I have just visited a plant whose automation team fits out its own test benches. On each bench, small parts go from a flat tray to a test nest and back, by hand today. The team wants to build a bench-top two-axis T-bot gantry robot for this: two fixed motors and one toothed belt move a carriage along a level beam and an upright arm through it. They expect 20 a year, put together in their own workshop with hand tools.

**Work**
- 0.5 kg payload, gripper included; ten picks a minute, two shifts.
- At least 400 mm sideways. The gripper flange must reach from 30 to 200 mm above the bench.
- 500 mm/s sideways, 300 mm/s up and down.
- 40 N steady force on either axis, 80 N for short peaks.
- Repeats within 0.5 mm.

**Fit**
- Room on the bench: 1,050 mm wide, 480 deep, 720 high with the arm up.
- A tray of 550 x 300 mm, centred under the gripper, slides in from the front.
- The existing gripper has a 30 mm square head, four M4 screws on 25 x 20 mm and two 3 mm pins 25 mm apart. It brings its own hose.
- The bench top must not be drilled, so the machine stands loose.
- One person moves it between benches: 15 kg at most.

**Supply and safety**
- 230 V socket, about 100 W on average.
- A stop button at the front left. After a stop or a power cut the arm must stay where it is, and nothing may restart by itself.

**Surroundings**
- Dry hall. Benches are wiped down every day with a mild cleaner.

**Cost**
- About €2,500 for all parts of one machine. Worn parts should be catalogue items.

---

**What the forces ask for**

The belt layout sets the sums. Both motors share every straight move, so an axis force F asks each for F × r / 2. A T5 pulley with 24 teeth has a pitch radius of 19.1 mm: 40 N takes 0.38 N m from each motor and 80 N takes 0.76. Rated force on both axes at once puts 0.76 N m on one motor. A turn feeds 120 mm of belt, so 500 and 300 mm/s together mean 800 / 120 = 6.7 turns a second, or 400 rpm. NEMA 23 steppers hold 1.2 N m at standstill, so I use no reducer; what is left at 400 rpm has to be tested. Encoders catch lost steps. Servos would do it too, but at a higher price.

The hard load case is a side force at the gripper with the arm fully down. The flange is then 288 mm below the beam's centre, and 80 N makes 23 N m.

**A beam and a stand that leave the tray free**

The tray comes from the front, so the stand is a U: two feet, a cross tube behind, and an upright on each foot. A bolted profile frame would need brackets at every corner and has slots that hold dirt. I weld stainless tube instead, 54 mm wide with a 1.2 mm wall. It needs no paint and wipes clean.

The beam is slotted aluminium profile, 30 x 30 and 810 long. Between its seats it spans 590 mm. Carriage, arm and payload, about 3 kg, bend it by 29 × 590³ / (48 × 69,000 × 29,500) = 0.06 mm, so sag does not ask for a larger profile. A short 30 x 60 profile lies in front of each end. It carries the carriage's end stop and gives the end plate a second M8 screw.

The belt passes above and below these short profiles. With 24 teeth its tooth tips run 17.5 mm from the centre line, 2.5 mm clear. With 20 teeth they would run at 14.3 mm and cut into the profile's 15.

**The arm carries its own rail**

Either the rail stays on the carriage or it travels with the arm. A fixed rail would hang over the tray all the time. So the rail is screwed to the back of the arm, and two blocks stay in the carriage.

Each axis uses one 12 mm miniature rail with two long blocks, 68 mm apart on X and 56 mm on Z. The 23 N m case loads the lower Z block with 23 / 0.056 + 80 / 2 = 450 N and each X block with 23 / 0.068 = 340 N, against a rating of 3.72 kN. The arm is the same 30 x 30 profile. At 40 N it bends 40 × 260³ / (3 × 69,000 × 29,500) = 0.12 mm below its lower block.

The carriage body is milled from aluminium plate. Each pair of blocks is pushed against a ledge of its seat, which squares the arm to the beam.

**One belt, clamped at the bottom**

The belt starts at the arm's foot, rounds four idlers, both motor pulleys and a return pulley, and ends at the arm's foot again. The return pulley could sit at either end of the arm. Its head is 63 mm high and the clamp block only 30, so the pulley goes on top and the flange stays close to the arm.

The idlers are placed so that every free run lies parallel to its rail, which keeps the belt's length constant as the axes move. Two screws set the return axle up to 2.5 mm either way. That takes up 10 mm of belt, two teeth, so a whole-tooth cut can always be set.

I set 55 N in each run. An 80 N side force is the difference between the two lower runs: shared evenly, the slack one keeps 55 − 40 = 15 N. With the arm's weight and uneven run lengths I estimate 8 N, still to be tested.

**Keeping the belt's pull off the motors**

At rest a motor pulley is pulled with 2 × 55 = 110 N, and at peak with an estimated 166 N. That is a lot for a NEMA 23 shaft. So the motor plate has a hollow journal, and the pulley runs on it on a 6802 bearing in the belt's plane. The shaft passes through and carries torque only. This needs a motor with a 30 mm shaft, which must be named in the order.

**Stopping, holding and staying stopped**

Arm and payload, about 1.5 kg, ask 15 × 0.0191 / 2 = 0.14 N m of each motor. Each has a 0.5 N m brake that springs close without power. One brake is not enough: with one pulley free the arm would slide down on a slant.

The stop button is in series with a contactor's coil. The contactor cuts the drive and the brakes' supply together, and it stays off until the start button is pressed, whatever the processor does.

**Leads and electrics**

Supply, drive, contactor, terminals and controller sit on a DIN rail on the beam's back. The motors stand still, so only one thin lead moves, to the switch for the top of Z. A cable chain would be heavier than the job needs. The lead hangs in a loop, 315 mm free, between two guides with horns of 16 mm radius; at the left stop it needs 300.

**Making twenty a year**

No piece justifies a mould or a die. Profiles and tubes are sawn. Steel plates are laser-cut. Aluminium pieces with bearing or rail seats are milled or turned, with related seats cut in one set-up where the shape allows. Housings, pulley covers, lead guides and cord clamps are printed in nylon powder, which gives hooks and ribs without tooling.

**Assembly and service**

The stand comes in welded. The beam goes on with its slot nuts and rail already fitted, then the end plates and motors. The arm is built up with its blocks and the carriage body, and that unit is screwed to the X blocks from the front. Idlers, belt and covers follow, then the electrics. Hand tools do for all of it: besides keys, wrenches, screwdrivers and crimping pliers, a vice presses the bearings in, a hand riveter sets the two rivet nuts and a soldering iron the threaded inserts. The motors' screws are tightened once the belt is taut. For a new belt, the hood, the carriage's two covers, the two over the motor pulleys and two clamp plates come off, all with hex keys.

**Check against the brief**

- Payload 0.5 kg: met; the guides and brakes have ample margin.
- Stroke: met, 462 mm sideways; flange 22 to 220 mm above the bench.
- Speeds and 40 N: the torque is there at standstill; at 400 rpm on 24 V it is to be tested.
- 80 N peak: missed against fixed work with the stand loose. The motors give it on one axis at low speed, but the loose stand moves first, at about 60 N sideways. Both axes at once would need 1.5 N m from one motor, more than it holds. So two catalogue screw clamps, not in the model yet, must go with each machine, carried on their own. They are to hold the cross tube's ends to the bench's rear edge, over the rear pads, with no hole drilled; the left foot's front end is taken by the stop button. A side push of 80 N, 246 mm in front of them, asks each for 40 N sideways and 80 × 246 / 670 = 29 N lengthwise, together 50 N. Tightened to 300 N, each holds 60 N even at a friction of 0.2. Pressing down with 80 N stays open: I estimate that 80 to 90 N lift two pads, and clamps at the back don't hold the front down. The tilt has to be worked out from the weighed machine; if it falls short, the right foot's front end needs a clamp too. Where a bench can't take them, the drive's current is set below what moves the stand, and the 80 N stay missed there; I ask the plant which benches that concerns. As one motor also carries the arm's 15 N, 40 N sideways use 40 + 15 = 55 of the 60 N that move the loose stand; whether they remain at this lower current has to be tested.
- Ten picks a minute: met if the speeds hold; four lifts of 170 mm and two crossings of 400 take about 4 s of the 6 available. Belt and lead life over two shifts are to be tested.
- Repeats within 0.5 mm: to be tested. An encoder count is 0.03 mm; play between belt teeth and grooves and the beam's twist are the open points.
- Room: met, 944 mm wide over the motor plates, 422 deep, 643 high.
- Tray: met, 629 mm free between the left foot's lead and the right foot for its 550, and 205 mm from the gripper's centre back to the cross tube for half its 300.
- Gripper: met, with four M4 threads on 25 x 20 mm, two 3 mm holes 25 mm apart, and 35 mm between the belt's tails for its 30 mm head.
- Mass: open. I estimate about 13.1 kg without the electrics' cover; the machine has to be weighed with it.
- 100 W: at the rated force, moving both axes takes 40 × 0.5 + 40 × 0.3 = 32 W; the motors' losses are to be tested.
- Stop, hold and restart: provided for by the circuit; to be tested.
- Daily wiping: met for the stand, missed for the electrics. Rails, belt and electrics are open and must be kept dry. As 230 V is among them, a screwed, splash-proof cover must close over the electrics. Its fixing and tight entries for the ten leads that leave it have to be worked out, and the supply's heat under it has to be tested. The model below has neither this cover nor the screw clamps nor catalogue rollers for the idlers yet; its release waits for all three and for the plant's answers on the pulleys and the benches.
- Standing loose: I estimate that pressing down lifts two pads at 80 to 90 N and that a side push slews the stand at about 60 N. Rated force is safe; a jam at peak can move it.
- Worn parts from the catalogue: met for belt, guides and bearings; missed for the idlers, which are turned, and the three pulleys, which need bearing seats. For the idlers, 30 mm catalogue rollers with built-in bearings have to be found; for the pulleys I ask the plant whether a spare set with each machine will do.
- €2,500: not costed. Steppers, stock profile, catalogue guides and printed housings serve it, but all parts have to be priced before release.

 

Two details go back to the belt. Its tails hang 10 mm below the flange, 12 mm above the bench at the lowest point. The long upper bumper stops the arm there, and pressed hard it gives; tails of 20 mm would be only 2 mm clear and might touch, while these touch only if it gives 12 of its 18 mm.

Fingers could be drawn in where the belt meets the motor pulleys, so a printed cover closes each of them, held on the motor plate by two M3 screws. The belt enters above and below the end profile, through slots as narrow as the carriage's, which leave about 4 mm beside it. The carriage's idlers lie 19 mm inside their slots, the points where the belt meets the motor pulleys 37 mm. The straight runs between stay open. The cover still to come over the electrics may weigh about 1.9 kg before the machine passes 15.

design.py (build123d, millimetres) builds the pieces and their assembly, and ends with product, the parts list, where each made piece names the folder of its shop programs. Its other words: bodies: what moves as one, the first standing still; joins: how the copies of a body hold; joints: a tree, each at 0 in the pose drawn; stops: copies that meet at the end of a range; couples: gears, screws, belts and cables; followers: pushed along until they touch; cables: drawn only; order: each copy with the way it comes from, and how far; show: about six seconds of the product at work; in_place: wound, tied or threaded where it sits; yearly: how many are made in a year; spec: the ratings, loads, sizes and flows of such a product; drives: what moves each axis; tools: tool points with their payload; tolerances: datums, sizes and fits that matter, by piece. Part 1 of 3:

FILE: design.py
"""Bench-top two-axis gantry: two fixed motors and one toothed belt move a carriage along a beam (X) and an arm through the carriage (Z)."""
import math

from build123d import *


# ---------------------------------------------------------------- stand: welded stainless tube
TUBE = 53.975  # width of every tube, 2 1/8 inch
FOOT_H = 38.1  # height of feet and cross tube
WALL = 1.2
TUBE_R = 2.5
SPAN = 690  # between the uprights' centres
FOOT_FRONT = 200  # from the upright's centre to the foot's front end
FOOT_BACK = 194  # and to the cross tube's centre
CAP_T = 1.52
FOOT_L = FOOT_FRONT - CAP_T + FOOT_BACK
PAD_D, PAD_H = 20, 5
FRONT_PAD, REAR_PAD = (SPAN / 2, 25 - FOOT_FRONT), (SPAN / 2 - 10, FOOT_BACK + 14)  # the rear ones stand at the cross tube's back edge, against tipping
VENT_D = 5  # lets the air out of the closed tubes in welding
SEAT_L, SEAT_T, SEAT_FRONT, SEAT_R = 100, 4.76, -31, 3
SEAT_SCREW_X = 38
SEAT_WINDOW_D = 40  # leaves the upright open under the beam

# ---------------------------------------------------------------- slotted profile 30, slot 8
CELL = 30
CELL_R = 2
SLOT_W, SLOT_LIP, SLOT_WIDE, SLOT_SIDE, SLOT_DEEP = 8.2, 2.1, 16.5, 4.8, 9
CORE_D = 6.8  # tap drill of M8
CORNER_HOLE_D, CORNER_HOLE_AT = 4.2, 11.6
VOID_W, VOID_H = 9.6, 25.8  # hollow between the two cells of the 30 x 60
CORE_TAP_DEEP, ARM_TAP_DEEP = 18, 20
BEAM_L, BEAM_Y, BEAM_Z = 810, 25, 310
END_PROFILE_L = 110
ARM_L = 330
BEAM_FRONT, BEAM_BACK = BEAM_Y - CELL / 2, BEAM_Y + CELL / 2
END_CELL_Y = BEAM_Y - CELL  # rear cell of the end profile
GAP_X = BEAM_L / 2 - END_PROFILE_L  # inner end of the end profiles
SEAT_Z = BEAM_Z - CELL / 2 - SEAT_T
UPRIGHT_L = SEAT_Z - PAD_H - FOOT_H

# ---------------------------------------------------------------- miniature profile rail 12 with long blocks
RAIL_W, RAIL_H, RAIL_WAIST, RAIL_PITCH = 12, 8, 10, 25
RAIL_HOLE, RAIL_SINK_D, RAIL_SINK = 3.5, 6, 4.5
BLOCK_W, BLOCK_L, BLOCK_STEEL, BLOCK_TOP, BLOCK_GAP = 27, 45.4, 32.4, 13, 3
BLOCK_HOLES, BLOCK_THREAD = 20, 3.5
X_RAIL_L, X_RAIL_HOLES = 580, 23
Z_RAIL_L, Z_RAIL_HOLES = 325, 13
X_BLOCK_AT, Z_BLOCK_AT = 34, 28  # each side of the carriage's middle
# Each nut strip fills its slot, so it stays under the rail's holes and keeps the rail within 0.6 of the slot's middle; a gauge on the profile's side sets the rail parallel.
STRIP_W, STRIP_T, STRIP_R, STRIP_END = 15.875, 3, 0.5, 8

# ---------------------------------------------------------------- belt T5, 10 wide, and its wheels
PITCH, BELT_W = 5, 10
BELT_BACK, BELT_LAND = 0.58, 0.42  # outside and inside the pitch line
TOOTH_H, TOOTH_ROOT, TOOTH_TIP = 1.2, 2.65, 1.8
PULLEY_TEETH = 24
PITCH_R = PULLEY_TEETH * PITCH / (2 * math.pi)
LAND_R, BACK_R = PITCH_R - BELT_LAND, PITCH_R + BELT_BACK
GROOVE_DEEP, GROOVE_TOP, GROOVE_FLOOR = 1.95, 3.4, 1.8
PULLEY_FACE, PULLEY_FLANGE_D, PULLEY_FLANGE_T = 12, 42, 1.5
PULLEY_HUB_D, PULLEY_HUB_L = 28, 6
PULLEY_W = PULLEY_FACE + 2 * PULLEY_FLANGE_T
PULLEY_BEARING_BORE, PULLEY_BEARING_D, PULLEY_BEARING_W = 15, 24, 5  # ball bearing 6802 in the belt's plane
PULLEY_RING_D, PULLEY_RING_BORE = 17.9, 18.3
PULLEY_SEAT_D, PULLEY_RELIEF_D, PULLEY_RELIEF = 23.982, 21, 1  # the middle of 24 N6
BELT_TAIL = 10  # hangs out of each clamp, and stays clear of the bench
BEARING_BORE, BEARING_D, BEARING_W = 8, 16, 5  # ball bearing 688
INNER_RING_D, OUTER_RING_BORE = 10.6, 11
BEARING_GAP = 2  # between a wheel's two bearings
STACK = BEARING_GAP + 2 * BEARING_W
SPACER_D, SPACER_BORE, SPACER_L, SPACER_LEAD = 10.4, 8.1, BEARING_GAP, 0.3
SPACER_RIM_D, SPACER_RIM_W = 13.6, 1  # centres it in the return pulley until the axle is in
WEB_RELIEF = 0.3  # the return pulley's web is so much shorter than the spacer
IDLER_D, IDLER_FLANGE_D, IDLER_W = 30, 33, 14
IDLER_SEAT_D, IDLER_WEB_D = 15.985, 14  # the middle of 16 N6
IDLER_AT = BACK_R + IDLER_D / 2  # keeps every free run parallel to its rail
AXLE_D, AXLE_BORE, AXLE_SPIGOT = 7.98, 5.3, 3
COLLAR_L, AXLE_PLAY = 2, 0.3
AXLE_L = COLLAR_L + STACK + AXLE_PLAY  # before the carriage body
LEAD_IN = 0.4
EDGE = 1  # chamfer round the fronts of hood and covers

# ---------------------------------------------------------------- carriage
CARRIAGE_X = -185
CARRIAGE_W, CARRIAGE_H, CARRIAGE_CORNER = 116, 108, 10
CHANNEL_W = 32  # the arm runs here
BODY_WEB, BODY_T = 7, 27
TONGUE_W, BAR_H, CROSS_R = 40, 40, 5  # the cross that carries the four blocks
BLOCK_SEAT_W, LEDGE = BLOCK_W + 0.1, 1  # each pair of blocks is pushed against one ledge of its seat, which squares Z to X
COVER_T, COVER_POCKET = 23, 16
POCKET_R, BELT_SLOT_IN, BELT_SLOT_OUT = 17.5, 14.5, 22  # room for idlers and belt, from the carriage's middle
COVER_SCREW_X = (25, 48)
COVER_HOLE_D, COVER_SINK = 10, 5.5
AXLE_SEAT_DEEP = 3.5
M5_DEEP = 14
M3_SINK_D, Z_SCREW_SINK = 6.2, 4
BODY_Y = BEAM_FRONT - BLOCK_TOP  # the X blocks' seat in the carriage body
ARM_Y = BODY_Y - BODY_WEB - BLOCK_TOP - CELL / 2  # middle of the arm, and the belt's plane

# ---------------------------------------------------------------- arm, head and tool block
ARM_BOTTOM = 77
ARM_TOP = ARM_BOTTOM + ARM_L
FORK_BASE, FORK_H, FORK_GAP, FORK_WALL = 8, 48, 16, 7
FORK_OUT = FORK_GAP / 2 + FORK_WALL
RETURN_RUN = 50  # so much belt is always free below the return pulley
RETURN_Z, TAKE_UP = 36, 2.5  # the return axle moves TAKE_UP each way
FRONT_SLOT_W, REAR_SLOT_W = 10.5, 8.1
TENSION_Y = FORK_GAP / 2 + FORK_WALL / 2
RETURN_HEAD_L, RETURN_SHANK_L, RETURN_STUD_L = 9, 20.5, 8.5
RELIEF_D, RELIEF_W, THREAD_LEAD, SHANK_LEAD = 4.6, 1.6, 0.7, 0.6
RETURN_SHOULDER = STACK / 2  # from the middle of the pulley
HOOD_W, HOOD_H, HOOD_T, HOOD_FRONT = 48, 63, 40, 5
HOOD_TOP_CORNER, HOOD_LOW_CORNER = 8, (7, 11)
HOOD_ROOM_R, HOOD_ROOM_TOP, HOOD_SKIRT = 21.5, 60, 9
HOOD_SEAT_W, HOOD_SEAT_H, HOOD_SEAT_DEEP, HOOD_SEAT_R = 30.2, 54, 1.5, 5
HOOD_SCREW_Z = 15
TOOL_H, TOOL_WEB, TOOL_GAP = 30, 12, 16
CLAMP_TEETH, CLAMP_GROOVE_W, CLAMP_GROOVE_DEEP = 6, 2.8, 1.4
CLAMP_T, CLAMP_R, CLAMP_SCREW_Y, CLAMP_TAP_DEEP = 4, 2, 9.5, 9
CLAMP_CHANNEL_W, CLAMP_SQUEEZE = 10.4, 0.1  # the plate seats on the block each side of the belt
CLAMP_CHANNEL_DEEP = BELT_BACK + BELT_LAND - CLAMP_SQUEEZE
TOOL_HOLES, TOOL_TAP_DEEP = (25, 20), 6.5  # four M4 for the tool
TOOL_PIN_D, TOOL_PIN_DEEP = 3, 5  # two reamed holes between them locate it
LUG_Y, LUG_T, LUG_R = 42, 8, 3  # lugs behind the arm carry the buffers
BUFFER_Y = BODY_Y - BODY_WEB / 2 - ARM_Y
NECK_Y, NECK_R = 25, 8  # the tool block's lug narrows to the arm's width
DOWEL_D, DOWEL_L, DOWEL_IN, DOWEL_HOLE_D, DOWEL_HOLE_DEEP = 4, 10, 5, 3.98, 6  # clocks fork and tool block in a corner hole of the arm
BUFFER_D, BUFFER_H, LONG_BUFFER_H, STEM_D, STEM_L = 12, 6, 18, 6.8, 7
BARB_D, BARB_L = 7.4, 2.5  # two on each stem

# ---------------------------------------------------------------- motors: NEMA 23 face
MOTOR_X = 443
BELT_STRAIGHTS = 2 * (ARM_L + RETURN_Z) + 4 * MOTOR_X - 8 * IDLER_AT
BELT_WRAPS = 3 * math.pi * PITCH_R + math.pi * (IDLER_D + 2 * BELT_BACK)
BELT_L = PITCH * round((BELT_STRAIGHTS + BELT_WRAPS) / PITCH) + 2 * (TOOL_H + BELT_TAIL)
MOTOR_S, MOTOR_L, MOTOR_HOLES, MOTOR_PILOT = 56.4, 56, 47.14, 38.1
MOTOR_FLANGE, MOTOR_REAR, MOTOR_CORNER = 5, 14, 4
SHAFT_D, SHAFT_L, SHAFT_FLAT, SHAFT_FLAT_L = 8, 30, 3.5, 15  # the long shaft, which reaches through the journal to the pulley's set screws
BRAKE_D, BRAKE_L = 50, 25
ENCODER_S, ENCODER_L = 44, 22
PLUG_W, PLUG_T, PLUG_L, PLUG_IN = 16, 9, 16, 4
MOTOR_PLATE_S, MOTOR_PLATE_T, MOTOR_PLATE_R = 58, 7, 3
PILOT_RECESS_D, PILOT_RECESS = 38.4, 2  # with play: the pulley centres the motor, whose screws are tightened once the belt is taut
JOURNAL_D, JOURNAL_SHOULDER_D, JOURNAL_BORE = 14.988, 17.5, 9  # the middle of 15 g6
MOTOR_PLATE_INNER = BEAM_L / 2 - MOTOR_X  # its edge at the beam's end
END_PLATE_T = 9
END_PLATE_SINK_D, END_PLATE_SINK = 15, 4.5
PLATE_SCREW_Z, PLATE_TAP_DEEP = 11.5, 11
BELT_OUT = MOTOR_PLATE_T + 1 + PULLEY_W / 2  # from the motor's face to the belt's plane
JOURNAL_END = BELT_OUT + PULLEY_BEARING_W / 2
MOTOR_Y = ARM_Y + BELT_OUT  # the motor's face
PULLEY_COVER_H, PULLEY_COVER_T = 62, 29
PULLEY_COVER_INNER = MOTOR_PLATE_INNER + 0.5  # clear of the end profile, whose end closes the cover between the belt's two slots
PULLEY_ROOM_R, PULLEY_ROOM, BELT_ROOM = 23, 25.5, 17
PULLEY_COVER_SCREWS = [(-33.5, 25.5), (25, -13)]  # from the motor's axis

# ---------------------------------------------------------------- travel and limit switches
X_STOP = GAP_X - BUFFER_H - CARRIAGE_W / 2
X_RANGE = [-X_STOP - CARRIAGE_X, X_STOP - CARRIAGE_X]
Z_RANGE = [BEAM_Z + CARRIAGE_H / 2 + LONG_BUFFER_H - ARM_TOP, BEAM_Z - CARRIAGE_H / 2 - BUFFER_H - ARM_BOTTOM]
SWITCH_L, SWITCH_H, SWITCH_T, SWITCH_FOOT, SWITCH_HOLES = 19.8, 10.2, 6.4, 2.9, 9.5
LEVER_HINGE, LEVER_L, LEVER_LIFT, LEVER_W = (-8.6, 7.6), 16, 12.5, 3.6
PLUNGER_X, PLUNGER_D = -2.5, 2
SWITCH_TABS, SWITCH_TAB_L = (-8, 0.8, 8), 6.4
SWITCH_PRESSED, ROLLER_X = 14.4, 7.2  # its roller on the cam, from its holes: 0.4 past switching and 0.4 short of its stop
# The cams pass beside the rollers, so a buffer can give without crushing a switch; each switches 2 to 4 mm before its buffer.
RAMP, RAMP_TOOL = 3, 4  # 45 degree ramps, and the depth of the cone that cuts them
X_CAM_PAST, Z_CAM_PAST, Z_CAM_FROM = 5, 4, 30  # the cam's edge is so far past the roller when the axis meets its buffer
X_SWITCH = (X_STOP + TONGUE_W / 2 - X_CAM_PAST - ROLLER_X, BODY_Y + LEDGE + SWITCH_PRESSED)  # under the beam
Z_SWITCH = (-CELL / 2 - SWITCH_PRESSED, -CARRIAGE_H / 2 - BUFFER_H - Z_CAM_PAST - ROLLER_X)  # behind the carriage
BRACKET_T, BRACKET_R, BRACKET_SET, BRACKET_TAP_DEEP = 4.76, 2, 1.5, 9  # slots set each switch BRACKET_SET each way
BRACKET_SLOTS = [(x, X_SWITCH[1] - BEAM_Y) for x in (23.5, 35.5)]
BRACKET_OUTLINE = [(-9, 4), (-9, -4), (12, -4), (18, -23), (43, -23), (43, 4)]  # leaves the solder tabs free
# The Z switch's lead hangs in a loop, 315 free, between two guides that pass each other behind the arm's lugs; at the left stop it needs 300.
LOOP_GRIP, LOOP_ROOF, LOOP_BEND = 2.8, 7, 10  # the groove that holds the lead and turns it down
HORN_R, HORN_GAP, GUIDE_T, GUIDE_FOOT = 16, 4.4, 8, 4  # the lead never bends tighter than over the horns
GUIDE_W, THROAT = 2 * HORN_R + LOOP_GRIP, LOOP_ROOF + LOOP_BEND
BEAM_GUIDE, BEAM_GUIDE_SCREW = (80, 30), -25
GUIDE_KEY = (10, 7.8, 1.5)  # stands in the beam's slot
CARRIAGE_GUIDE, GUIDE_SCREW, GUIDE_TAP_DEEP = (32, 15), (46, -42), 10
GUIDE_POST_D, GUIDE_WELL_D, GUIDE_PEG_D, GUIDE_PEG_L = 17, 12.6, 3.8, 3  # the peg stands in the hole behind an idler's screw

# ---------------------------------------------------------------- electrics on the beam's back: DIN rail TH 35 x 7.5
DIN_W, DIN_H, DIN_HAT, DIN_T = 35, 7.5, 27, 1
DIN_L, DIN_X, DIN_SCREWS = 250, 60, (-105, 0, 105)
DIN_BACK = 4  # the units' backs stand this far off the beam
DIN_CATCH, CARRIER_HOOK = 0.7, 1.5  # reach behind the rail's flanges
SUPPLY, SUPPLY_X = (63, 113, 125), 33.5
SUPPLY_TERMINALS, SUPPLY_POLES = (30, 16, 14), (-10.5, -3.5, 3.5, 10.5)  # 24 V above, mains below
SUPPLY_POLE_Y, SUPPLY_POLE_Z = DIN_BACK + SUPPLY[1] + 4, SUPPLY[2] / 2 - 11
DRIVE, DRIVE_X = (40, 100, 125), 91
DRIVE_CLIP, DRIVE_CLIP_Z, DRIVE_CLIP_SCREWS = (34, 3, 15), 26, 19  # top of its rail clip
DRIVE_TAP_DEEP = 6
DRIVE_PLUG, DRIVE_PLUG_Z = (22, 16, 11), (48, 29, 10, -9, -28, -47)  # power, signals, right encoder and motor, left encoder and motor
CONTACTOR, CONTACTOR_X = (17.5, 62, 85), 166
TERMINAL, TERMINAL_X = (6.2, 44, 90), (-52.5, -46.3, -40.1, -33.9)  # live with its fuse, neutral, earth, and the controller's 24 V fuse
END_CLAMP = (6, 24, 42)  # keeps the units from sliding along the rail
END_CLAMP_X = [x + s * (unit[0] + END_CLAMP[0]) / 2 for unit, x, s in ((TERMINAL, TERMINAL_X[0], -1), (TERMINAL, TERMINAL_X[-1], 1), (SUPPLY, SUPPLY_X, -1), (SUPPLY, SUPPLY_X, 1), (CONTACTOR, CONTACTOR_X, 1))]
WIRE_Y = 22  # wires enter terminals and contactor this far off the beam
BOARD, BOARD_T, BOARD_R, BOARD_X = (44, 92), 1.6, 2, 134
BOARD_HOLES, BOARD_HOLE_D, BOARD_Y = (35, 62), 3.2, 18
SOCKETS = {"supply": (13, -40), "coil": (0, -40), "stop": (-13, -40), "left": (16, 4), "right": (16, 13), "top": (16, 22), "drive": (-16, 13)}
CARRIER_H, CARRIER_HOOK_H, CARRIER_PLATE, CARRIER_BOSS_D = 72, 44, (9, 13), 9
INSERT_D, INSERT_L = 4, 5
HOUSING_X, HOUSING_H, HOUSING_WALL, HOUSING_R = -361, 52, 3, 2
HOUSING_DEEP_PART, HOUSING_FLAT_PART = (32, 39), (30, 24)  # width and depth of its two rooms
HOUSING_SCREW_X, HOUSING_ACCESS_D = (8, 21), 10.5
SOCKET_HOLE, SOCKET_AT = 12.2, (-16, -7)  # GX12 socket for the stop button's lead, on the orange housing's back
SOCKET_FRONT, SOCKET_BACK, SOCKET_CUP, SOCKET_PINS_R, STOP_PLUG_L = 9.5, 6.5, 3.5, 2.7, 35
CLIP_T, CLIP_W = 1.2, 10
CORD_D, LEAD_D, STOP_LEAD_D, LEAD_CLIP_D = 6.5, 3.2, 4, 3
LEAD_CLIP_X = (-315, -210, 215)
CLIP_WASHER_D, CLIP_WASHER_T = 12, 1  # bridges the slot and spreads the screw's load
CORD_CLAMP, CORD_CLAMP_X, CORD_CLAMP_SCREWS = (34, 18, 6), -85, 20  # one of two like halves; the cord crosses the slot
CORD_RIB_D, CORD_RIB_W, CORD_RIB_PITCH = 5.3, 1.6, 7
STICKY_CLIP, STICKY_CLIP_AT = (16, 16, 1.5), (-55, 110, 230)  # one along the left foot, two up its upright
PLUG_AT = (-150, 275, 19.75)  # the mains plug lies behind the stand

# ---------------------------------------------------------------- stop and start buttons on the left foot's front end
STOP_HOUSING, STOP_HOUSING_Y, STOP_HOUSING_R = (48, 63, 45), -167.5, 4
STOP_HOLE, STOP_Y, STOP_KEY = 16.2, 10, (1.6, 0.8)  # the key keeps it from turning as it is released
STOP_NECK, STOP_DEEP, STOP_TABS, STOP_NUT_AT = 9.5, 28, (8.8, 13.3), 2
START_HOLE, START_Z, START_THREAD, START_DEEP, START_TABS = 12.2, 24, 12, 18, 5
GLAND_HOLE, GLAND_Z, GLAND_H, GLAND_THREAD = 12.2, 14, 21, 7
STOP_SCREWS, STOP_WELL_D, STOP_BOSS_D = [(-15, -8), (15, -8)], 8.6, 13
RIVET_HOLE, RIVET_HEAD_D, RIVET_HEAD_T, RIVET_L, RIVET_THREAD = 6, 9, 1, 10, 4.5  # blind rivet nut M4
RIVET_HOLES = [(STOP_HOUSING_Y + y + FOOT_FRONT - CAP_T, x) for x, y in STOP_SCREWS]  # in the foot; the right one lies turned over

CLEAR = {3: 3.4, 4: 4.5, 5: 5.5, 6: 6.6, 8: 8.5}
COARSE = {2: 0.4, 3: 0.5, 4: 0.7, 5: 0.8, 6: 1, 8: 1.25}
ON = (Align.CENTER, Align.CENTER, Align.MIN)
UNDER = (Align.CENTER, Align.CENTER, Align.MAX)
SIDES = (-1, 1)


def square_of(x, y):
    return [(i * x, j * y) for i in SIDES for j in SIDES]


def turned(point, quarters):
    x, y = point
    return [(x, y), (-y, x), (-x, -y), (y, -x)][quarters % 4]


X_SCREWS = [(s * X_BLOCK_AT + x, y) for s in SIDES for x, y in square_of(BLOCK_HOLES / 2, BLOCK_HOLES / 2)]
Z_SCREWS = [(x, s * Z_BLOCK_AT + y) for s in SIDES for x, y in square_of(BLOCK_HOLES / 2, BLOCK_HOLES / 2)]
IDLERS = square_of(IDLER_AT, IDLER_AT)
COVER_SCREWS = [(s * x, 0) for s in SIDES for x in COVER_SCREW_X]
SEAT_SCREWS = [(s * SEAT_SCREW_X, y) for s in SIDES for y in (END_CELL_Y, BEAM_Y)]
SWITCH_SCREWS = [(s * SWITCH_HOLES / 2, 0) for s in SIDES]
BODY_BRACKET_SCREWS = [(Z_SWITCH[0] + y, Z_SWITCH[1] + x) for x, y in BRACKET_SLOTS]
EARTH_SCREW = (-SEAT_SCREW_X, BEAM_FRONT)
MOTOR_SCREWS = square_of(MOTOR_HOLES / 2, MOTOR_HOLES / 2)
PLATE_SCREWS = [(BEAM_L / 2 + END_PLATE_T / 2 - MOTOR_X, s * PLATE_SCREW_Z) for s in SIDES]
CLAMP_GROOVE_Z = [(k - (CLAMP_TEETH - 1) / 2) * PITCH - TOOL_H / 2 for k in range(CLAMP_TEETH)]
TOOL_PINS = [(s * TOOL_HOLES[0] / 2, 0) for s in SIDES]
CORD_SCREW_X = [CORD_CLAMP_X + s * CORD_CLAMP_SCREWS / 2 for s in SIDES]
DRIVE_CLIP_X = [s * DRIVE_CLIP_SCREWS / 2 for s in SIDES]
DOWEL_AT = (CORNER_HOLE_AT, CORNER_HOLE_AT)


def rail_holes(count):
    return [(k - (count - 1) / 2) * RAIL_PITCH for k in range(count)]


# ================================================================ stand
def tube_section(height):
    with BuildSketch() as section:
        RectangleRounded(TUBE, height, TUBE_R)
        RectangleRounded(TUBE - 2 * WALL, height - 2 * WALL, TUBE_R - WALL, mode=Mode.SUBTRACT)
    return section.sketch


def make_foot():
    with BuildPart() as foot:
        extrude(Plane.YZ * tube_section(FOOT_H), amount=FOOT_L + TUBE)
        split(bisect_by=Plane((FOOT_L, 0, 0), z_dir=(-1, -1, 0)))  # mitre to the cross tube
        with Locations(*[(x, y, -FOOT_H / 2) for x, y in RIVET_HOLES]):
            Cylinder(RIVET_HOLE / 2, 2 * WALL, align=ON, mode=Mode.SUBTRACT)
    return foot.part


def make_cross_tube():
    with BuildPart() as tube:
        extrude(Plane.YZ * tube_section(FOOT_H), amount=SPAN / 2 + TUBE, both=True)
        for s in SIDES:
            split(bisect_by=Plane((s * SPAN / 2, 0, 0), z_dir=(-s, 1, 0)))
        with Locations((0, 0, -FOOT_H / 2)):
            Cylinder(VENT_D / 2, 2 * WALL, align=ON, mode=Mode.SUBTRACT)
    return tube.part


def make_upright():
    with BuildPart() as upright:
        extrude(tube_section(TUBE), amount=UPRIGHT_L)
    return upright.part


def make_foot_cap():
    with BuildPart() as cap:
        with BuildSketch():
            RectangleRounded(TUBE, FOOT_H, TUBE_R)
        extrude(amount=CAP_T)
    return cap.part


def make_beam_seat():
    with BuildPart() as seat:
        with BuildSketch():
            with Locations((0, (SEAT_FRONT + BEAM_BACK) / 2)):
                RectangleRounded(SEAT_L, BEAM_BACK - SEAT_FRONT, SEAT_R)
        extrude(amount=SEAT_T)
        with Locations(*SEAT_SCREWS):
            Hole(CLEAR[6] / 2)
        Hole(SEAT_WINDOW_D / 2)
        with Locations(EARTH_SCREW):
            Hole(4 / 2)
    return seat.part


# ================================================================ profiles and nut strips
def slot_outline():
    """One T-slot of a cell about the origin, open toward +y, from its right lip to its left."""
    face = CELL / 2
    right = [(SLOT_W / 2, face), (SLOT_W / 2, face - SLOT_LIP), (SLOT_WIDE / 2, face - SLOT_LIP), (SLOT_WIDE / 2, face - SLOT_SIDE), (SLOT_WIDE / 2 - SLOT_DEEP + SLOT_SIDE, face - SLOT_DEEP)]
    return right + [(-x, y) for x, y in right[::-1]]


def void_outline():
    floor = SLOT_WIDE / 2 - SLOT_DEEP + SLOT_SIDE
    right = [(floor, -SLOT_DEEP), (SLOT_WIDE / 2, -VOID_W / 2), (VOID_H / 2, -VOID_W / 2), (VOID_H / 2, VOID_W / 2), (SLOT_WIDE / 2, VOID_W / 2), (floor, SLOT_DEEP)]
    return right + [(-x, -y) for x, y in right]


def cell_centres(cells):
    return [(0, (k - (cells - 1) / 2) * CELL) for k in range(cells)]


def corner_holes(cells):
    return square_of(CORNER_HOLE_AT, CORNER_HOLE_AT + (cells - 1) * CELL / 2)


def profile_section(cells):
    centres = cell_centres(cells)
    with BuildSketch() as section:
        RectangleRounded(CELL, cells * CELL, CELL_R)
        for quarters, places in ((0, centres[-1:]), (1, centres), (2, centres[:1]), (3, centres)):
            with Locations(*places):
                Polygon(*[turned(p, quarters) for p in slot_outline()[::-1]], align=None, mode=Mode.SUBTRACT)
        with Locations(*centres):
            Circle(CORE_D / 2, mode=Mode.SUBTRACT)
        with Locations(*corner_holes(cells)):
            Circle(CORNER_HOLE_D / 2, mode=Mode.SUBTRACT)
        if cells > 1:
            Polygon(*void_outline(), align=None, mode=Mode.SUBTRACT)
    return section.sketch


def tapped_profile(length, deep):
    with BuildPart() as profile:
        extrude(profile_section(1), amount=length / 2, both=True)
        with Locations(*[(0, 0, s * (length - deep) / 2) for s in SIDES]):
            Cylinder(8 / 2, deep, mode=Mode.SUBTRACT)
    return profile.part


def make_beam():
    return tapped_profile(BEAM_L, CORE_TAP_DEEP)


def make_arm():
    return tapped_profile(ARM_L, ARM_TAP_DEEP)


def make_end_profile():
    with BuildPart() as profile:
        extrude(profile_section(2), amount=END_PROFILE_L)
        with Locations((0, CELL / 2, END_PROFILE_L)):
            Cylinder(8 / 2, CORE_TAP_DEEP, align=UNDER, mode=Mode.SUBTRACT)
    return profile.part


def strip_length(count):
    return (count - 1) * RAIL_PITCH + 2 * STRIP_END


def nut_strip(count):
    with BuildPart() as strip:
        Box(strip_length(count), STRIP_W, STRIP_T)
        fillet(strip.edges().filter_by(Axis.X), STRIP_R)
        with GridLocations(RAIL_PITCH, 0, count, 1):
            Hole(3 / 2)
    return strip.part


def make_x_nut_strip():
    return nut_strip(X_RAIL_HOLES)


def make_z_nut_strip():
    return nut_strip(Z_RAIL_HOLES)


# ================================================================ motor mounts
def make_end_plate():
    """Lies on the ends of beam and end profile; the motor plate is screwed to its front edge."""
    with BuildPart() as plate:
        with Locations((0, (MOTOR_Y + BEAM_BACK) / 2)):
            Box(CELL, BEAM_BACK - MOTOR_Y, END_PLATE_T, align=ON)
        with Locations((0, END_CELL_Y, END_PLATE_T), (0, BEAM_Y, END_PLATE_T)):
            CounterBoreHole(CLEAR[8] / 2, END_PLATE_SINK_D / 2, END_PLATE_SINK)
        with Locations(Plane.XZ.offset(-MOTOR_Y)), Locations(*[(s * PLATE_SCREW_Z, END_PLATE_T / 2) for s in SIDES]):
            Cylinder(4 / 2, PLATE_TAP_DEEP, align=UNDER, mode=Mode.SUBTRACT)
            Cylinder(3.3 / 2, PLATE_TAP_DEEP + 2.5, align=UNDER, mode=Mode.SUBTRACT)
    return plate.part


def make_motor_plate():
    """The motor's shaft passes through a hollow journal, on which the pulley's own bearing takes the belt's pull."""
    with BuildPart() as plate:
        with BuildSketch():
            with Locations(((MOTOR_PLATE_INNER + MOTOR_PLATE_S / 2) / 2, 0)):
                RectangleRounded(MOTOR_PLATE_S / 2 - MOTOR_PLATE_INNER, MOTOR_PLATE_S, MOTOR_PLATE_R)
        extrude(amount=MOTOR_PLATE_T)
        Cylinder(JOURNAL_SHOULDER_D / 2, JOURNAL_END - PULLEY_BEARING_W, align=ON)
        Cylinder(JOURNAL_D / 2, JOURNAL_END, align=ON)
        chamfer(plate.edges().group_by(Axis.Z)[-1], LEAD_IN)
        Cylinder(PILOT_RECESS_D / 2, PILOT_RECESS, align=ON, mode=Mode.SUBTRACT)  # takes the NEMA 23 pilot
        chamfer(plate.faces().sort_by(Axis.Z)[0].inner_wires()[0].edges(), LEAD_IN)
        Hole(JOURNAL_BORE / 2)
        with Locations(*MOTOR_SCREWS):
            Hole(4 / 2)
        with Locations(*PULLEY_COVER_SCREWS):
            Hole(3 / 2)
        with Locations(*PLATE_SCREWS):
            Hole(CLEAR[4] / 2)
    return plate.part


def make_pulley_cover():
    """Closes a motor pulley; the belt comes in above and below the end profile."""
    with BuildPart() as cover:
        with BuildSketch():
            with Locations(((PULLEY_COVER_INNER + MOTOR_PLATE_S / 2) / 2, 0)):
                RectangleRounded(MOTOR_PLATE_S / 2 - PULLEY_COVER_INNER, PULLEY_COVER_H, MOTOR_PLATE_R)
        extrude(amount=PULLEY_COVER_T)
        chamfer(cover.edges().group_by(Axis.Z)[-1], EDGE)
        Cylinder(PULLEY_ROOM_R, PULLEY_ROOM, align=ON, mode=Mode.SUBTRACT)
        Box(MOTOR_PLATE_S, 2 * BELT_SLOT_OUT, BELT_ROOM, align=(Align.MAX, Align.CENTER, Align.MIN), mode=Mode.SUBTRACT)
        with Locations(*MOTOR_SCREWS):  # room for the tips of the motor's screws
            Cylinder(CLEAR[4] / 2, 1, align=ON, mode=Mode.SUBTRACT)
        with Locations(*PULLEY_COVER_SCREWS):
            Hole(CLEAR[3] / 2)
    return cover.part


# ================================================================ carriage
def half_outline():
    """The right half of the carriage, seen from the front."""
    inner, w, h, c = CHANNEL_W / 2, CARRIAGE_W / 2, CARRIAGE_H / 2, CARRIAGE_CORNER
    return [(inner, -h), (w - c, -h), (w, c - h), (w, h - c), (w - c, h), (inner, h)]


def make_carriage_body():
    """A cross that joins the X blocks behind it to the Z blocks before it, with a raised pad each side of the arm; its ramped edges work the X switches"""
    with BuildPart() as body:
        with BuildSketch(Plane.XY.offset(-LEDGE)) as cross:
            Rectangle(TONGUE_W, CARRIAGE_H)
            Rectangle(CARRIAGE_W, BAR_H)
            fillet(cross.vertices().sort_by_distance((0, 0, 0))[:4], CROSS_R)
        extrude(amount=LEDGE + BODY_WEB)
        chamfer(body.edges().group_by(Axis.Z)[0].filter_by(lambda edge: abs(edge.center().X) < CARRIAGE_W / 2 - 1 and abs(edge.center().Y) < CARRIAGE_H / 2 - 1), RAMP)
        with BuildSketch(Plane.XY.offset(BODY_WEB)):
            Polygon(*half_outline(), align=None)
            mirror(about=Plane.YZ)
        extrude(amount=BODY_T - BODY_WEB)
        Box(CARRIAGE_W, BLOCK_SEAT_W, LEDGE, align=UNDER, mode=Mode.SUBTRACT)  # the X blocks' seat
        with Locations((0, 0, BODY_WEB)):  # and the Z blocks'
            Box(CHANNEL_W, CARRIAGE_H, LEDGE, align=ON)
            Box(BLOCK_SEAT_W, CARRIAGE_H, LEDGE, align=ON, mode=Mode.SUBTRACT)
        with Locations((0, 0, BODY_T)):
            with Locations(*X_SCREWS):
                CounterBoreHole(CLEAR[3] / 2, M3_SINK_D / 2, BODY_T - BODY_WEB)
            with Locations(*COVER_SCREWS, *IDLERS):
                CounterBoreHole(4.2 / 2, 5 / 2, M5_DEEP)
            with Locations(*IDLERS):
                CounterSinkHole(BEARING_BORE / 2, BEARING_BORE / 2 + LEAD_IN, AXLE_SEAT_DEEP, counter_sink_angle=90)
            with Locations(GUIDE_SCREW):
                Hole(3.3 / 2)
            with Locations(*BODY_BRACKET_SCREWS):
                Hole(4.2 / 2)
        with Locations(*[Location((x, y, -LEDGE), (180, 0, 0)) for x, y in Z_SCREWS]):
            CounterBoreHole(CLEAR[3] / 2, M3_SINK_D / 2, LEDGE + Z_SCREW_SINK)
        with Locations(*[(x, y, BODY_WEB) for x, y in BODY_BRACKET_SCREWS]):
            Cylinder(5 / 2, BRACKET_TAP_DEEP, align=ON, mode=Mode.SUBTRACT)
        with Locations((*GUIDE_SCREW, BODY_WEB)):
            Cylinder(4 / 2, GUIDE_TAP_DEEP, align=ON, mode=Mode.SUBTRACT)
    return body.part


def make_carriage_cover():
    """Closes two idlers; a key reaches their screws through it."""
    with BuildPart() as cover:
        with BuildSketch():
            Polygon(*half_outline(), align=None)
        extrude(amount=COVER_T)
        chamfer(cover.edges().group_by(Axis.Z)[-1], EDGE)
        with BuildSketch():  # the belt's way, open to the back
            with Locations((IDLER_AT, IDLER_AT)):
                Circle(POCKET_R)
            with Locations((0, BELT_SLOT_IN)):
                Rectangle(CARRIAGE_W, BELT_SLOT_OUT - BELT_SLOT_IN, align=(Align.MIN, Align.MIN))
                Rectangle(BELT_SLOT_OUT, CARRIAGE_H, align=(Align.MIN, Align.MIN))
                Rectangle(IDLER_AT, IDLER_AT - BELT_SLOT_IN, align=(Align.MIN, Align.MIN))
            mirror(about=Plane.XZ)
        extrude(amount=COVER_POCKET, mode=Mode.SUBTRACT)
        with Locations(*[Location((IDLER_AT, s * IDLER_AT, COVER_POCKET), (180, 0, 0)) for s in SIDES]):
            CounterSinkHole(COVER_HOLE_D / 2, COVER_HOLE_D / 2 + LEAD_IN, counter_sink_angle=90)
        with Locations(*[(x, 0, COVER_T) for x in COVER_SCREW_X]):
            CounterBoreHole(CLEAR[5] / 2, COVER_HOLE_D / 2, COVER_SINK)
    return cover.part


def make_switch_bracket():
    """Carries a limit switch under the beam or behind the carriage"""
    with BuildPart() as bracket:
        with BuildSketch() as plan:
            Polygon(*BRACKET_OUTLINE, align=None)
            fillet(plan.vertices(), BRACKET_R)
            with Locations(*BRACKET_SLOTS):
                SlotCenterToCenter(2 * BRACKET_SET, CLEAR[5], rotation=90, mode=Mode.SUBTRACT)
        extrude(amount=BRACKET_T)
        with Locations(*SWITCH_SCREWS):
            Hole(2 / 2)
    return bracket.part


def make_idler():
    with BuildPart() as idler:
        Cylinder(IDLER_FLANGE_D / 2, IDLER_W)
        Cylinder(IDLER_FLANGE_D, PULLEY_FACE, mode=Mode.SUBTRACT)
        Cylinder(IDLER_D / 2, PULLEY_FACE)
        Hole(IDLER_WEB_D / 2)
        with Locations(Location((0, 0, IDLER_W / 2)), Location((0, 0, -IDLER_W / 2), (180, 0, 0))):  # seats of two bearings 688
            CounterSinkHole(IDLER_SEAT_D / 2, IDLER_SEAT_D / 2 + LEAD_IN, (IDLER_W - BEARING_GAP) / 2, counter_sink_angle=90)
    return idler.part


def make_idler_axle():
    """Stands in the carriage body on its collar. The screw seats on its end, so the head keeps the wheel on without squeezing the bearings."""
    with BuildPart() as axle:
        Cylinder(AXLE_D / 2, AXLE_SPIGOT, align=UNDER)
        Cylinder(AXLE_D / 2, AXLE_L, align=ON)
        ends = axle.edges().group_by(Axis.Z)
        chamfer(ends[0] + ends[-1], LEAD_IN)
        Cylinder(SPACER_D / 2, COLLAR_L, align=ON)
        Hole(AXLE_BORE / 2)
    return axle.part


def make_bearing_spacer():
    with BuildPart() as spacer:
        Cylinder(SPACER_D / 2, SPACER_L)
        Cylinder(SPACER_RIM_D / 2, SPACER_RIM_W)
        Hole(SPACER_BORE / 2)
        chamfer(spacer.edges().filter_by(GeomType.CIRCLE).group_by(SortBy.RADIUS)[0], SPACER_LEAD)
    return spacer.part


# ================================================================ head and tool block
def make_pulley_fork():
    """Stands on the arm's top end; two screws draw the return axle up its slots and so tension the belt, and a knurled nut locks it"""
    with BuildPart() as fork:
        with BuildSketch() as plan:
            with Locations((0, (LUG_Y - FORK_OUT) / 2)):
                Rectangle(CELL, LUG_Y + FORK_OUT)
            fillet(plan.vertices().group_by(Axis.Y)[-1], LUG_R)
        extrude(amount=FORK_BASE)
        with Locations(*[(0, s * TENSION_Y) for s in SIDES]):
            Box(CELL, FORK_WALL, FORK_H, align=ON)
        chamfer(fork.edges().filter_by(Axis.X).group_by(Axis.Z)[-1].sort_by(Axis.Y)[1:3], LEAD_IN)
        for width, depth in ((FRONT_SLOT_W, FORK_OUT), (REAR_SLOT_W, -FORK_OUT)):
            with BuildSketch(Plane.XZ):
                with Locations((0, RETURN_Z)):
                    SlotCenterToCenter(2 * TAKE_UP, width, rotation=90)
            extrude(amount=depth, mode=Mode.SUBTRACT)
        with Locations(*[(0, s * TENSION_Y, FORK_H) for s in SIDES]):
            Hole(CLEAR[4] / 2, FORK_H - RETURN_Z)
        with Locations((0, 0, FORK_BASE)):
            Hole(CLEAR[8] / 2, FORK_BASE)
        with Locations((0, BUFFER_Y)):
            Hole(STEM_D / 2)
        with Locations(Location(DOWEL_AT, (180, 0, 0))):
            CounterSinkHole(DOWEL_HOLE_D / 2, DOWEL_HOLE_D / 2 + LEAD_IN, DOWEL_HOLE_DEEP, counter_sink_angle=90)
        with Locations(Plane.XZ.offset(FORK_OUT)), Locations((0, HOOD_SCREW_Z)):
            Hole(5 / 2, FORK_WALL)
    return fork.part


def make_return_axle():
    """Its head bears on the front inner ring; a finger-tight nut on its stud draws rings and spacers against the fork's rear wall."""
    with BuildPart() as axle:
        Cylinder(SPACER_D / 2, RETURN_HEAD_L, align=ON)
        Cylinder(AXLE_D / 2, RETURN_SHANK_L, align=UNDER)
        with Locations((0, 0, -RETURN_SHANK_L)):
            Cylinder(RELIEF_D / 2, RELIEF_W, align=UNDER)
        with Locations((0, 0, -RETURN_SHANK_L - RELIEF_W)):
            Cylinder(6 / 2, RETURN_STUD_L - RELIEF_W, align=UNDER)
        ends = axle.edges().filter_by(GeomType.CIRCLE).group_by(Axis.Z)
        chamfer(ends[2].sort_by(SortBy.RADIUS)[-1], SHANK_LEAD)
        chamfer(axle.edges().group_by(Axis.Z)[-1], LEAD_IN)
        chamfer(axle.edges().group_by(Axis.Z)[0], THREAD_LEAD)
        with Locations(Plane.XZ), Locations(*[(0, s * TENSION_Y - RETURN_SHOULDER) for s in SIDES]):
            Hole(4 / 2)
    return axle.part


def hood_outline():
    w, (across, up) = HOOD_W / 2, HOOD_LOW_CORNER
    right = [(w - across, 0), (w, up), (w, HOOD_H - HOOD_TOP_CORNER), (w - HOOD_TOP_CORNER, HOOD_H)]
    return right + [(-x, y) for x, y in right[::-1]]


def make_hood():
    """Covers the return pulley; open below and to the back."""
    with BuildPart() as hood:
        with BuildSketch():
            Polygon(*hood_outline(), align=None)
        extrude(amount=HOOD_T)
        chamfer(hood.edges().group_by(Axis.Z)[-1], EDGE)
        with BuildSketch():  # room for the pulley
            SlotOverall(2 * HOOD_ROOM_TOP, 2 * HOOD_ROOM_R, rotation=90)
            Rectangle(HOOD_W, 2 * HOOD_SKIRT)  # the side walls end square
        extrude(amount=HOOD_T - HOOD_FRONT, mode=Mode.SUBTRACT)
        with BuildSketch(Plane.XY.offset(HOOD_T - HOOD_FRONT)):  # seats on the fork's front wall
            RectangleRounded(HOOD_SEAT_W, 2 * HOOD_SEAT_H, HOOD_SEAT_R)
        extrude(amount=HOOD_SEAT_DEEP, mode=Mode.SUBTRACT)
        with Locations((0, HOOD_SCREW_Z)):
            Hole(CLEAR[5] / 2)
    return hood.part


def tool_block_outline():
    right = [(LAND_R, -CELL / 2), (LAND_R, CELL / 2), (CELL / 2, NECK_Y, NECK_R), (CELL / 2, LUG_Y, LUG_R)]
    return right + [(-x, *rest) for x, *rest in right[::-1]]


def make_tool_block():
    """Hangs under the arm; each side has grooves for six teeth of a belt end, its underside is the tool face, and its lug's left side is the Z switch's cam."""
    with BuildPart() as block:
        with BuildSketch() as plan:
            Polygon(*[corner[:2] for corner in tool_block_outline()], align=None)
            fillet(plan.vertices().group_by(Axis.Y)[-2], NECK_R)
            fillet(plan.vertices().group_by(Axis.Y)[-1], LUG_R)
        extrude(amount=-LUG_T)
        with BuildSketch(Plane.XZ.offset(-Z_CAM_FROM)):  # the ramp, and its run-out
            with Locations((RAMP - RAMP_TOOL - CELL / 2, 0)):
                Polygon((-RAMP_TOOL, 0), (0, -RAMP_TOOL), (RAMP_TOOL, 0), align=None)
        extrude(amount=-LUG_Y, mode=Mode.SUBTRACT)
        with Locations((RAMP - RAMP_TOOL - CELL / 2, Z_CAM_FROM)):
            Cone(0, RAMP_TOOL, RAMP_TOOL, align=UNDER, mode=Mode.SUBTRACT)
        Box(2 * LAND_R, CELL, TOOL_H, align=UNDER)
        with Locations((0, 0, -TOOL_WEB)):
            Box(TOOL_GAP, CELL, TOOL_H, align=UNDER, mode=Mode.SUBTRACT)
        with Locations(*[(s * LAND_R, 0, z) for s in SIDES for z in CLAMP_GROOVE_Z]):
            Box(2 * CLAMP_GROOVE_DEEP, 2 * LUG_Y + CELL, CLAMP_GROOVE_W, mode=Mode.SUBTRACT)
        Hole(CLEAR[8] / 2)
        with Locations((0, BUFFER_Y)):
            Hole(STEM_D / 2)
        with Locations(DOWEL_AT):
            CounterSinkHole(DOWEL_HOLE_D / 2, DOWEL_HOLE_D / 2 + LEAD_IN, DOWEL_HOLE_DEEP, counter_sink_angle=90)
        with Locations(*[(s * (LAND_R - CLAMP_TAP_DEEP / 2), y, -TOOL_H / 2) for s in SIDES for y in (-CLAMP_SCREW_Y, CLAMP_SCREW_Y)]):
            Cylinder(4 / 2, CLAMP_TAP_DEEP, rotation=(0, 90, 0), mode=Mode.SUBTRACT)
        with Locations(*[(0, y, -TOOL_H / 2) for y in (-CLAMP_SCREW_Y, CLAMP_SCREW_Y)]):
            Cylinder(3.3 / 2, 2 * LAND_R, rotation=(0, 90, 0), mode=Mode.SUBTRACT)
        with Locations((0, 0, -TOOL_H)), GridLocations(*TOOL_HOLES, 2, 2):
            Cylinder(4 / 2, TOOL_TAP_DEEP, align=ON, mode=Mode.SUBTRACT)
            Cylinder(3.3 / 2, TOOL_TAP_DEEP + 2, align=ON, mode=Mode.SUBTRACT)
        with Locations(*[Location((x, y, -TOOL_H), (180, 0, 0)) for x, y in TOOL_PINS]):
            CounterSinkHole(TOOL_PIN_D / 2, TOOL_PIN_D / 2 + LEAD_IN, TOOL_PIN_DEEP, counter_sink_angle=90)
    return block.part


def make_clamp_plate():
    with BuildPart() as plate:
        with BuildSketch():
            RectangleRounded(TOOL_H, CELL, CLAMP_R)
        extrude(amount=CLAMP_T)
        Box(TOOL_H, CLAMP_CHANNEL_W, CLAMP_CHANNEL_DEEP, align=ON, mode=Mode.SUBTRACT)
        with GridLocations(0, 2 * CLAMP_SCREW_Y, 1, 2):
            Hole(CLEAR[4] / 2)
    return plate.part


# ================================================================ made pieces of the electrics; y = 0 is the beam's back
def din_slot(hook):
    """What a unit leaves free for the DIN rail TH 35, across x; its hooks reach so far behind the rail's flanges."""
    with BuildSketch(Plane.YZ) as slot:
        Rectangle(DIN_H, DIN_W - 2 * hook, align=(Align.MIN, Align.CENTER))
        with Locations((DIN_H, 0)):
            Rectangle(DIN_T + 0.3, DIN_W + 0.4, align=(Align.MAX, Align.CENTER))
    return slot.sketch


def make_board_carrier():
    back, face = CARRIER_PLATE
    with BuildPart() as carrier:
        with Locations((0, (DIN_BACK + face) / 2)):
            Box(BOARD[0], face - DIN_BACK, CARRIER_HOOK_H)
        with BuildSketch(Plane.XZ.offset(-back)):
            RectangleRounded(BOARD[0], CARRIER_H, BOARD_R)
        extrude(amount=back - face)
        extrude(din_slot(CARRIER_HOOK), amount=BOARD[0], both=True, mode=Mode.SUBTRACT)
        with Locations(Plane.XZ.offset(-BOARD_Y)), GridLocations(*BOARD_HOLES, 2, 2):
            Cylinder(CARRIER_BOSS_D / 2 - 0.3, BOARD_Y - face, align=ON)
            Cylinder(INSERT_D / 2, INSERT_L + 1.5, align=ON, mode=Mode.SUBTRACT)
        with Locations(Plane.XZ):
            Hole(INSERT_D / 2)  # for the screw that locks it on the rail
    return carrier.part


def make_controller_board():
    with BuildPart() as board:
        with BuildSketch():
            RectangleRounded(*BOARD, BOARD_R)
        extrude(amount=BOARD_T)
        with GridLocations(*BOARD_HOLES, 2, 2):
            Hole(BOARD_HOLE_D / 2)
    return board.part


def make_junction_housing():
    """The stop button's lead is plugged in at its back; it is open below, where the board's lead comes in."""
    (left, deep), (right, flat) = HOUSING_DEEP_PART, HOUSING_FLAT_PART
    with BuildPart() as housing:
        with BuildSketch(Plane.XY.offset(-HOUSING_H / 2)) as plan:
            Rectangle(left, deep, align=(Align.MAX, Align.MIN))
            Rectangle(right, flat, align=(Align.MIN, Align.MIN))
            fillet(plan.vertices(), HOUSING_R)
        extrude(amount=HOUSING_H)
        with BuildSketch(Plane.XY.offset(-HOUSING_H / 2)):
            with Locations((-HOUSING_WALL, HOUSING_WALL)):
                Rectangle(left - 2 * HOUSING_WALL, deep - 2 * HOUSING_WALL, align=(Align.MAX, Align.MIN))
                Rectangle(right, flat - 2 * HOUSING_WALL, align=(Align.MIN, Align.MIN))
        extrude(amount=HOUSING_H - HOUSING_WALL, mode=Mode.SUBTRACT)
        with Locations(Plane.XZ), Locations(*[(x, 0) for x in HOUSING_SCREW_X]):
            Hole(CLEAR[5] / 2, HOUSING_WALL)
            with Locations((0, 0, HOUSING_WALL - flat)):
                Hole(HOUSING_ACCESS_D / 2, HOUSING_WALL)
        with Locations(Plane.XZ.offset(HOUSING_WALL - deep)), Locations(SOCKET_AT):
            Hole(SOCKET_HOLE / 2, HOUSING_WALL)
    return housing.part


def make_stop_housing():
    """Stop button on top, start button in front, gland behind; open below, where a wrench reaches their nuts"""
    width, length, height = STOP_HOUSING
    with BuildPart() as housing:
        with BuildSketch():
            RectangleRounded(width, length, STOP_HOUSING_R)
        extrude(amount=height)
        fillet(housing.edges().group_by(Axis.Z)[-1], HOUSING_R)
        with BuildSketch():
            RectangleRounded(width - 2 * HOUSING_WALL, length - 2 * HOUSING_WALL, HOUSING_R)
            with Locations(*STOP_SCREWS):
                Circle(STOP_BOSS_D / 2, mode=Mode.SUBTRACT)
        extrude(amount=height - HOUSING_WALL, mode=Mode.SUBTRACT)
        with Locations(*STOP_SCREWS):
            Cylinder(RIVET_HEAD_D / 2 + 0.3, RIVET_HEAD_T, align=ON, mode=Mode.SUBTRACT)
            with Locations((0, 0, height)):
                CounterBoreHole(CLEAR[4] / 2, STOP_WELL_D / 2, height - RIVET_HEAD_T - HOUSING_WALL)
        with BuildSketch(Plane.XY.offset(height)):
            with Locations((0, STOP_Y)):
                Circle(STOP_HOLE / 2)
                Rectangle(STOP_KEY[0] + 0.3, STOP_HOLE / 2 + STOP_KEY[1], align=(Align.CENTER, Align.MIN))
        extrude(amount=-HOUSING_WALL, mode=Mode.SUBTRACT)
        for inside, z, d in ((length / 2 - HOUSING_WALL, START_Z, START_HOLE), (-length / 2, GLAND_Z, GLAND_HOLE)):
            with Locations(Plane.XZ.offset(inside)), Locations((0, z)):
                Cylinder(d / 2, HOUSING_WALL, align=ON, mode=Mode.SUBTRACT)
    return housing.part


def make_cord_clamp():
    """One half; the two close on each other, and their ribs bite 0.6 into the cord's sheath"""
    with BuildPart() as clamp:
        with BuildSketch():
            RectangleRounded(*CORD_CLAMP[:2], HOUSING_R)
            with GridLocations(CORD_CLAMP_SCREWS, 0, 2, 1):
                Circle(CLEAR[4] / 2, mode=Mode.SUBTRACT)
        extrude(amount=-CORD_CLAMP[2])
        with BuildSketch():
            Rectangle(CORD_D / 2, CORD_CLAMP[1], align=(Align.MIN, Align.CENTER))
            with Locations((CORD_RIB_D / 2, 0)), GridLocations(0, CORD_RIB_PITCH, 1, 2):
                Rectangle(CORD_D, CORD_RIB_W, align=(Align.MIN, Align.CENTER), mode=Mode.SUBTRACT)
        revolve(axis=Axis.Y, mode=Mode.SUBTRACT)
        with Locations(*[Location((0, s * CORD_CLAMP[1] / 2, 0), (-90 * s, 0, 0)) for s in SIDES]):  # flared mouths
            Cone(CORD_D / 2, CORD_D / 2 + EDGE, EDGE, align=UNDER, mode=Mode.SUBTRACT)
    return clamp.part

def loop_mouth(side):
    """The lead is pressed into a groove that comes in level from one side and turns down; it leaves between two round horns."""
    with BuildPart() as mouth:
        Box(GUIDE_W, GUIDE_T, THROAT + HORN_R, align=UNDER)
        with BuildSketch(Plane.XZ):
            with Locations((0, -THROAT)):
                Rectangle(GUIDE_W, HORN_R, align=(Align.CENTER, Align.MAX))
                with GridLocations(GUIDE_W, 0, 2, 1):
                    Circle(HORN_R, mode=Mode.SUBTRACT)
        extrude(amount=HORN_GAP / 2, both=True, mode=Mode.SUBTRACT)
        with BuildSketch(Plane.XZ.offset(LEAD_D / 2)):
            with Locations((side * LOOP_BEND, -THROAT)):
                Circle(LOOP_BEND + LOOP_GRIP / 2)
                Circle(LOOP_BEND - LOOP_GRIP / 2, mode=Mode.SUBTRACT)
            with Locations((side * (LOOP_BEND - GUIDE_W / 2), -THROAT / 2)):
                Rectangle(GUIDE_W, THROAT, mode=Mode.INTERSECT)
            with Locations((side * (LOOP_BEND + GUIDE_W / 2), -LOOP_ROOF)):
                Rectangle(GUIDE_W, LOOP_GRIP)
        extrude(amount=-GUIDE_T, mode=Mode.SUBTRACT)
    return mouth.part


def make_beam_loop_guide():
    """Hangs under the beam"""
    slot = BEAM_Y - BEAM_GUIDE[1]
    with BuildPart() as guide:
        add(loop_mouth(1))
        with Locations((GUIDE_W / 2, GUIDE_T / 2)):
            Box(GUIDE_W / 2 - BEAM_GUIDE_SCREW + GUIDE_T, GUIDE_T / 2 - slot + GUIDE_T, GUIDE_FOOT, align=Align.MAX)
        with Locations((0, slot)):
            Box(*GUIDE_KEY, align=ON)
        with Locations((BEAM_GUIDE_SCREW, slot)):
            Hole(CLEAR[4] / 2)
    return guide.part


def make_carriage_loop_guide():
    """Stands off the carriage's back on a hollow post"""
    stand_off = CARRIAGE_GUIDE[1] - BODY_Y + BODY_WEB
    screw = (GUIDE_SCREW[0] - CARRIAGE_GUIDE[0], -LOOP_ROOF)
    peg = (IDLER_AT - CARRIAGE_GUIDE[0], -IDLER_AT - GUIDE_SCREW[1] - LOOP_ROOF)
    with BuildPart() as guide:
        add(loop_mouth(-1))
        with BuildSketch(Plane.XZ.offset(stand_off)):
            SlotCenterPoint(tuple((a + b) / 2 for a, b in zip(screw, peg)), peg, GUIDE_T)
        extrude(amount=-GUIDE_FOOT)
        with Locations(Plane.XZ.offset(stand_off)):
            with Locations(peg):
                Cylinder(GUIDE_PEG_D / 2, GUIDE_PEG_L, align=ON)
            with Locations(screw):
                Cylinder(GUIDE_POST_D / 2, stand_off + GUIDE_T / 2, align=UNDER)
                Hole(CLEAR[4] / 2)
                with Locations((0, 0, -GUIDE_FOOT)):
                    Cylinder(GUIDE_WELL_D / 2, stand_off + GUIDE_T, align=UNDER, mode=Mode.SUBTRACT)
    return guide.part


# ================================================================ bought: guides
def rail_section(play):
    w, waist, h = RAIL_W / 2 + play, RAIL_WAIST / 2 + play, RAIL_H
    right = [(w, 0), (w, 0.45 * h), (waist, 0.58 * h), (waist, 0.68 * h), (w, 0.8 * h), (w, 0.95 * h + play), (w - 0.4, h + play)]
    with BuildSketch(Plane.YZ) as section:
        Polygon(*right, *[(-y, z) for y, z in right[::-1]], align=None)
    return section.sketch


def rail(length, count):
    with BuildPart() as bar:
        extrude(rail_section(0), amount=length / 2, both=True)
        with Locations((0, 0, RAIL_H)), GridLocations(RAIL_PITCH, 0, count, 1):
            CounterBoreHole(RAIL_HOLE / 2, RAIL_SINK_D / 2, RAIL_SINK)
    return bar.part


def make_x_rail():
    return rail(X_RAIL_L, X_RAIL_HOLES)


def make_z_rail():
    return rail(Z_RAIL_L, Z_RAIL_HOLES)


def make_rail_block():
    with BuildPart() as block:
        with Locations((0, 0, BLOCK_GAP)):
            Box(BLOCK_STEEL, BLOCK_W, BLOCK_TOP - BLOCK_GAP, align=ON)
        extrude(rail_section(0.05), amount=BLOCK_L, both=True, mode=Mode.SUBTRACT)
        with Locations((0, 0, BLOCK_TOP)), GridLocations(BLOCK_HOLES, BLOCK_HOLES, 2, 2):
            Hole(3 / 2, BLOCK_THREAD)
    return block.part


def make_block_caps():
    """The block's two end caps with their wipers."""
    with BuildPart() as caps:
        with Locations(*[(s * (BLOCK_L + BLOCK_STEEL) / 4, 0, BLOCK_GAP) for s in SIDES]):
            Box((BLOCK_L - BLOCK_STEEL) / 2, BLOCK_W - 0.8, BLOCK_TOP - BLOCK_GAP - 0.5, align=ON)
        extrude(rail_section(0.15), amount=BLOCK_L, both=True, mode=Mode.SUBTRACT)
    return caps.part


def ring(outside, bore, width, align=ON):
    with BuildPart() as part:
        Cylinder(outside / 2, width, align=align)
        Hole(bore / 2)
    return part.part


def make_bearing_inner():
    return ring(INNER_RING_D, BEARING_BORE, BEARING_W)


def outer_ring(outside, bore, width):
    with BuildPart() as outer:
        Cylinder(outside / 2, width, align=ON)
        chamfer(outer.edges().filter_by(GeomType.CIRCLE), 0.3)
        Hole(bore / 2)
    return outer.part


def make_bearing_outer():
    return outer_ring(BEARING_D, OUTER_RING_BORE, BEARING_W)


def make_pulley_bearing_inner():
    return ring(PULLEY_RING_D, PULLEY_BEARING_BORE, PULLEY_BEARING_W)


def make_pulley_bearing_outer():
    return outer_ring(PULLEY_BEARING_D, PULLEY_RING_BORE, PULLEY_BEARING_W)


def buffer(height):
    with BuildPart() as part:
        Cylinder(BUFFER_D / 2, height, align=ON)
        fillet(part.edges().group_by(Axis.Z)[-1], 1.5)
        Cylinder(STEM_D / 2, STEM_L - BARB_L, align=UNDER)
        with Locations(*[(0, 0, k * BARB_L - STEM_L) for k in (0, 1)]):
            Cone(STEM_D / 2 - 0.5, BARB_D / 2, BARB_L, align=ON)
    return part.part


def make_buffer():
    return buffer(BUFFER_H)


def make_long_buffer():
    return buffer(LONG_BUFFER_H)


def make_pad():
    with BuildPart() as pad:
        Cone(0.42 * PAD_D, PAD_D / 2, PAD_H, align=UNDER)
    return pad.part
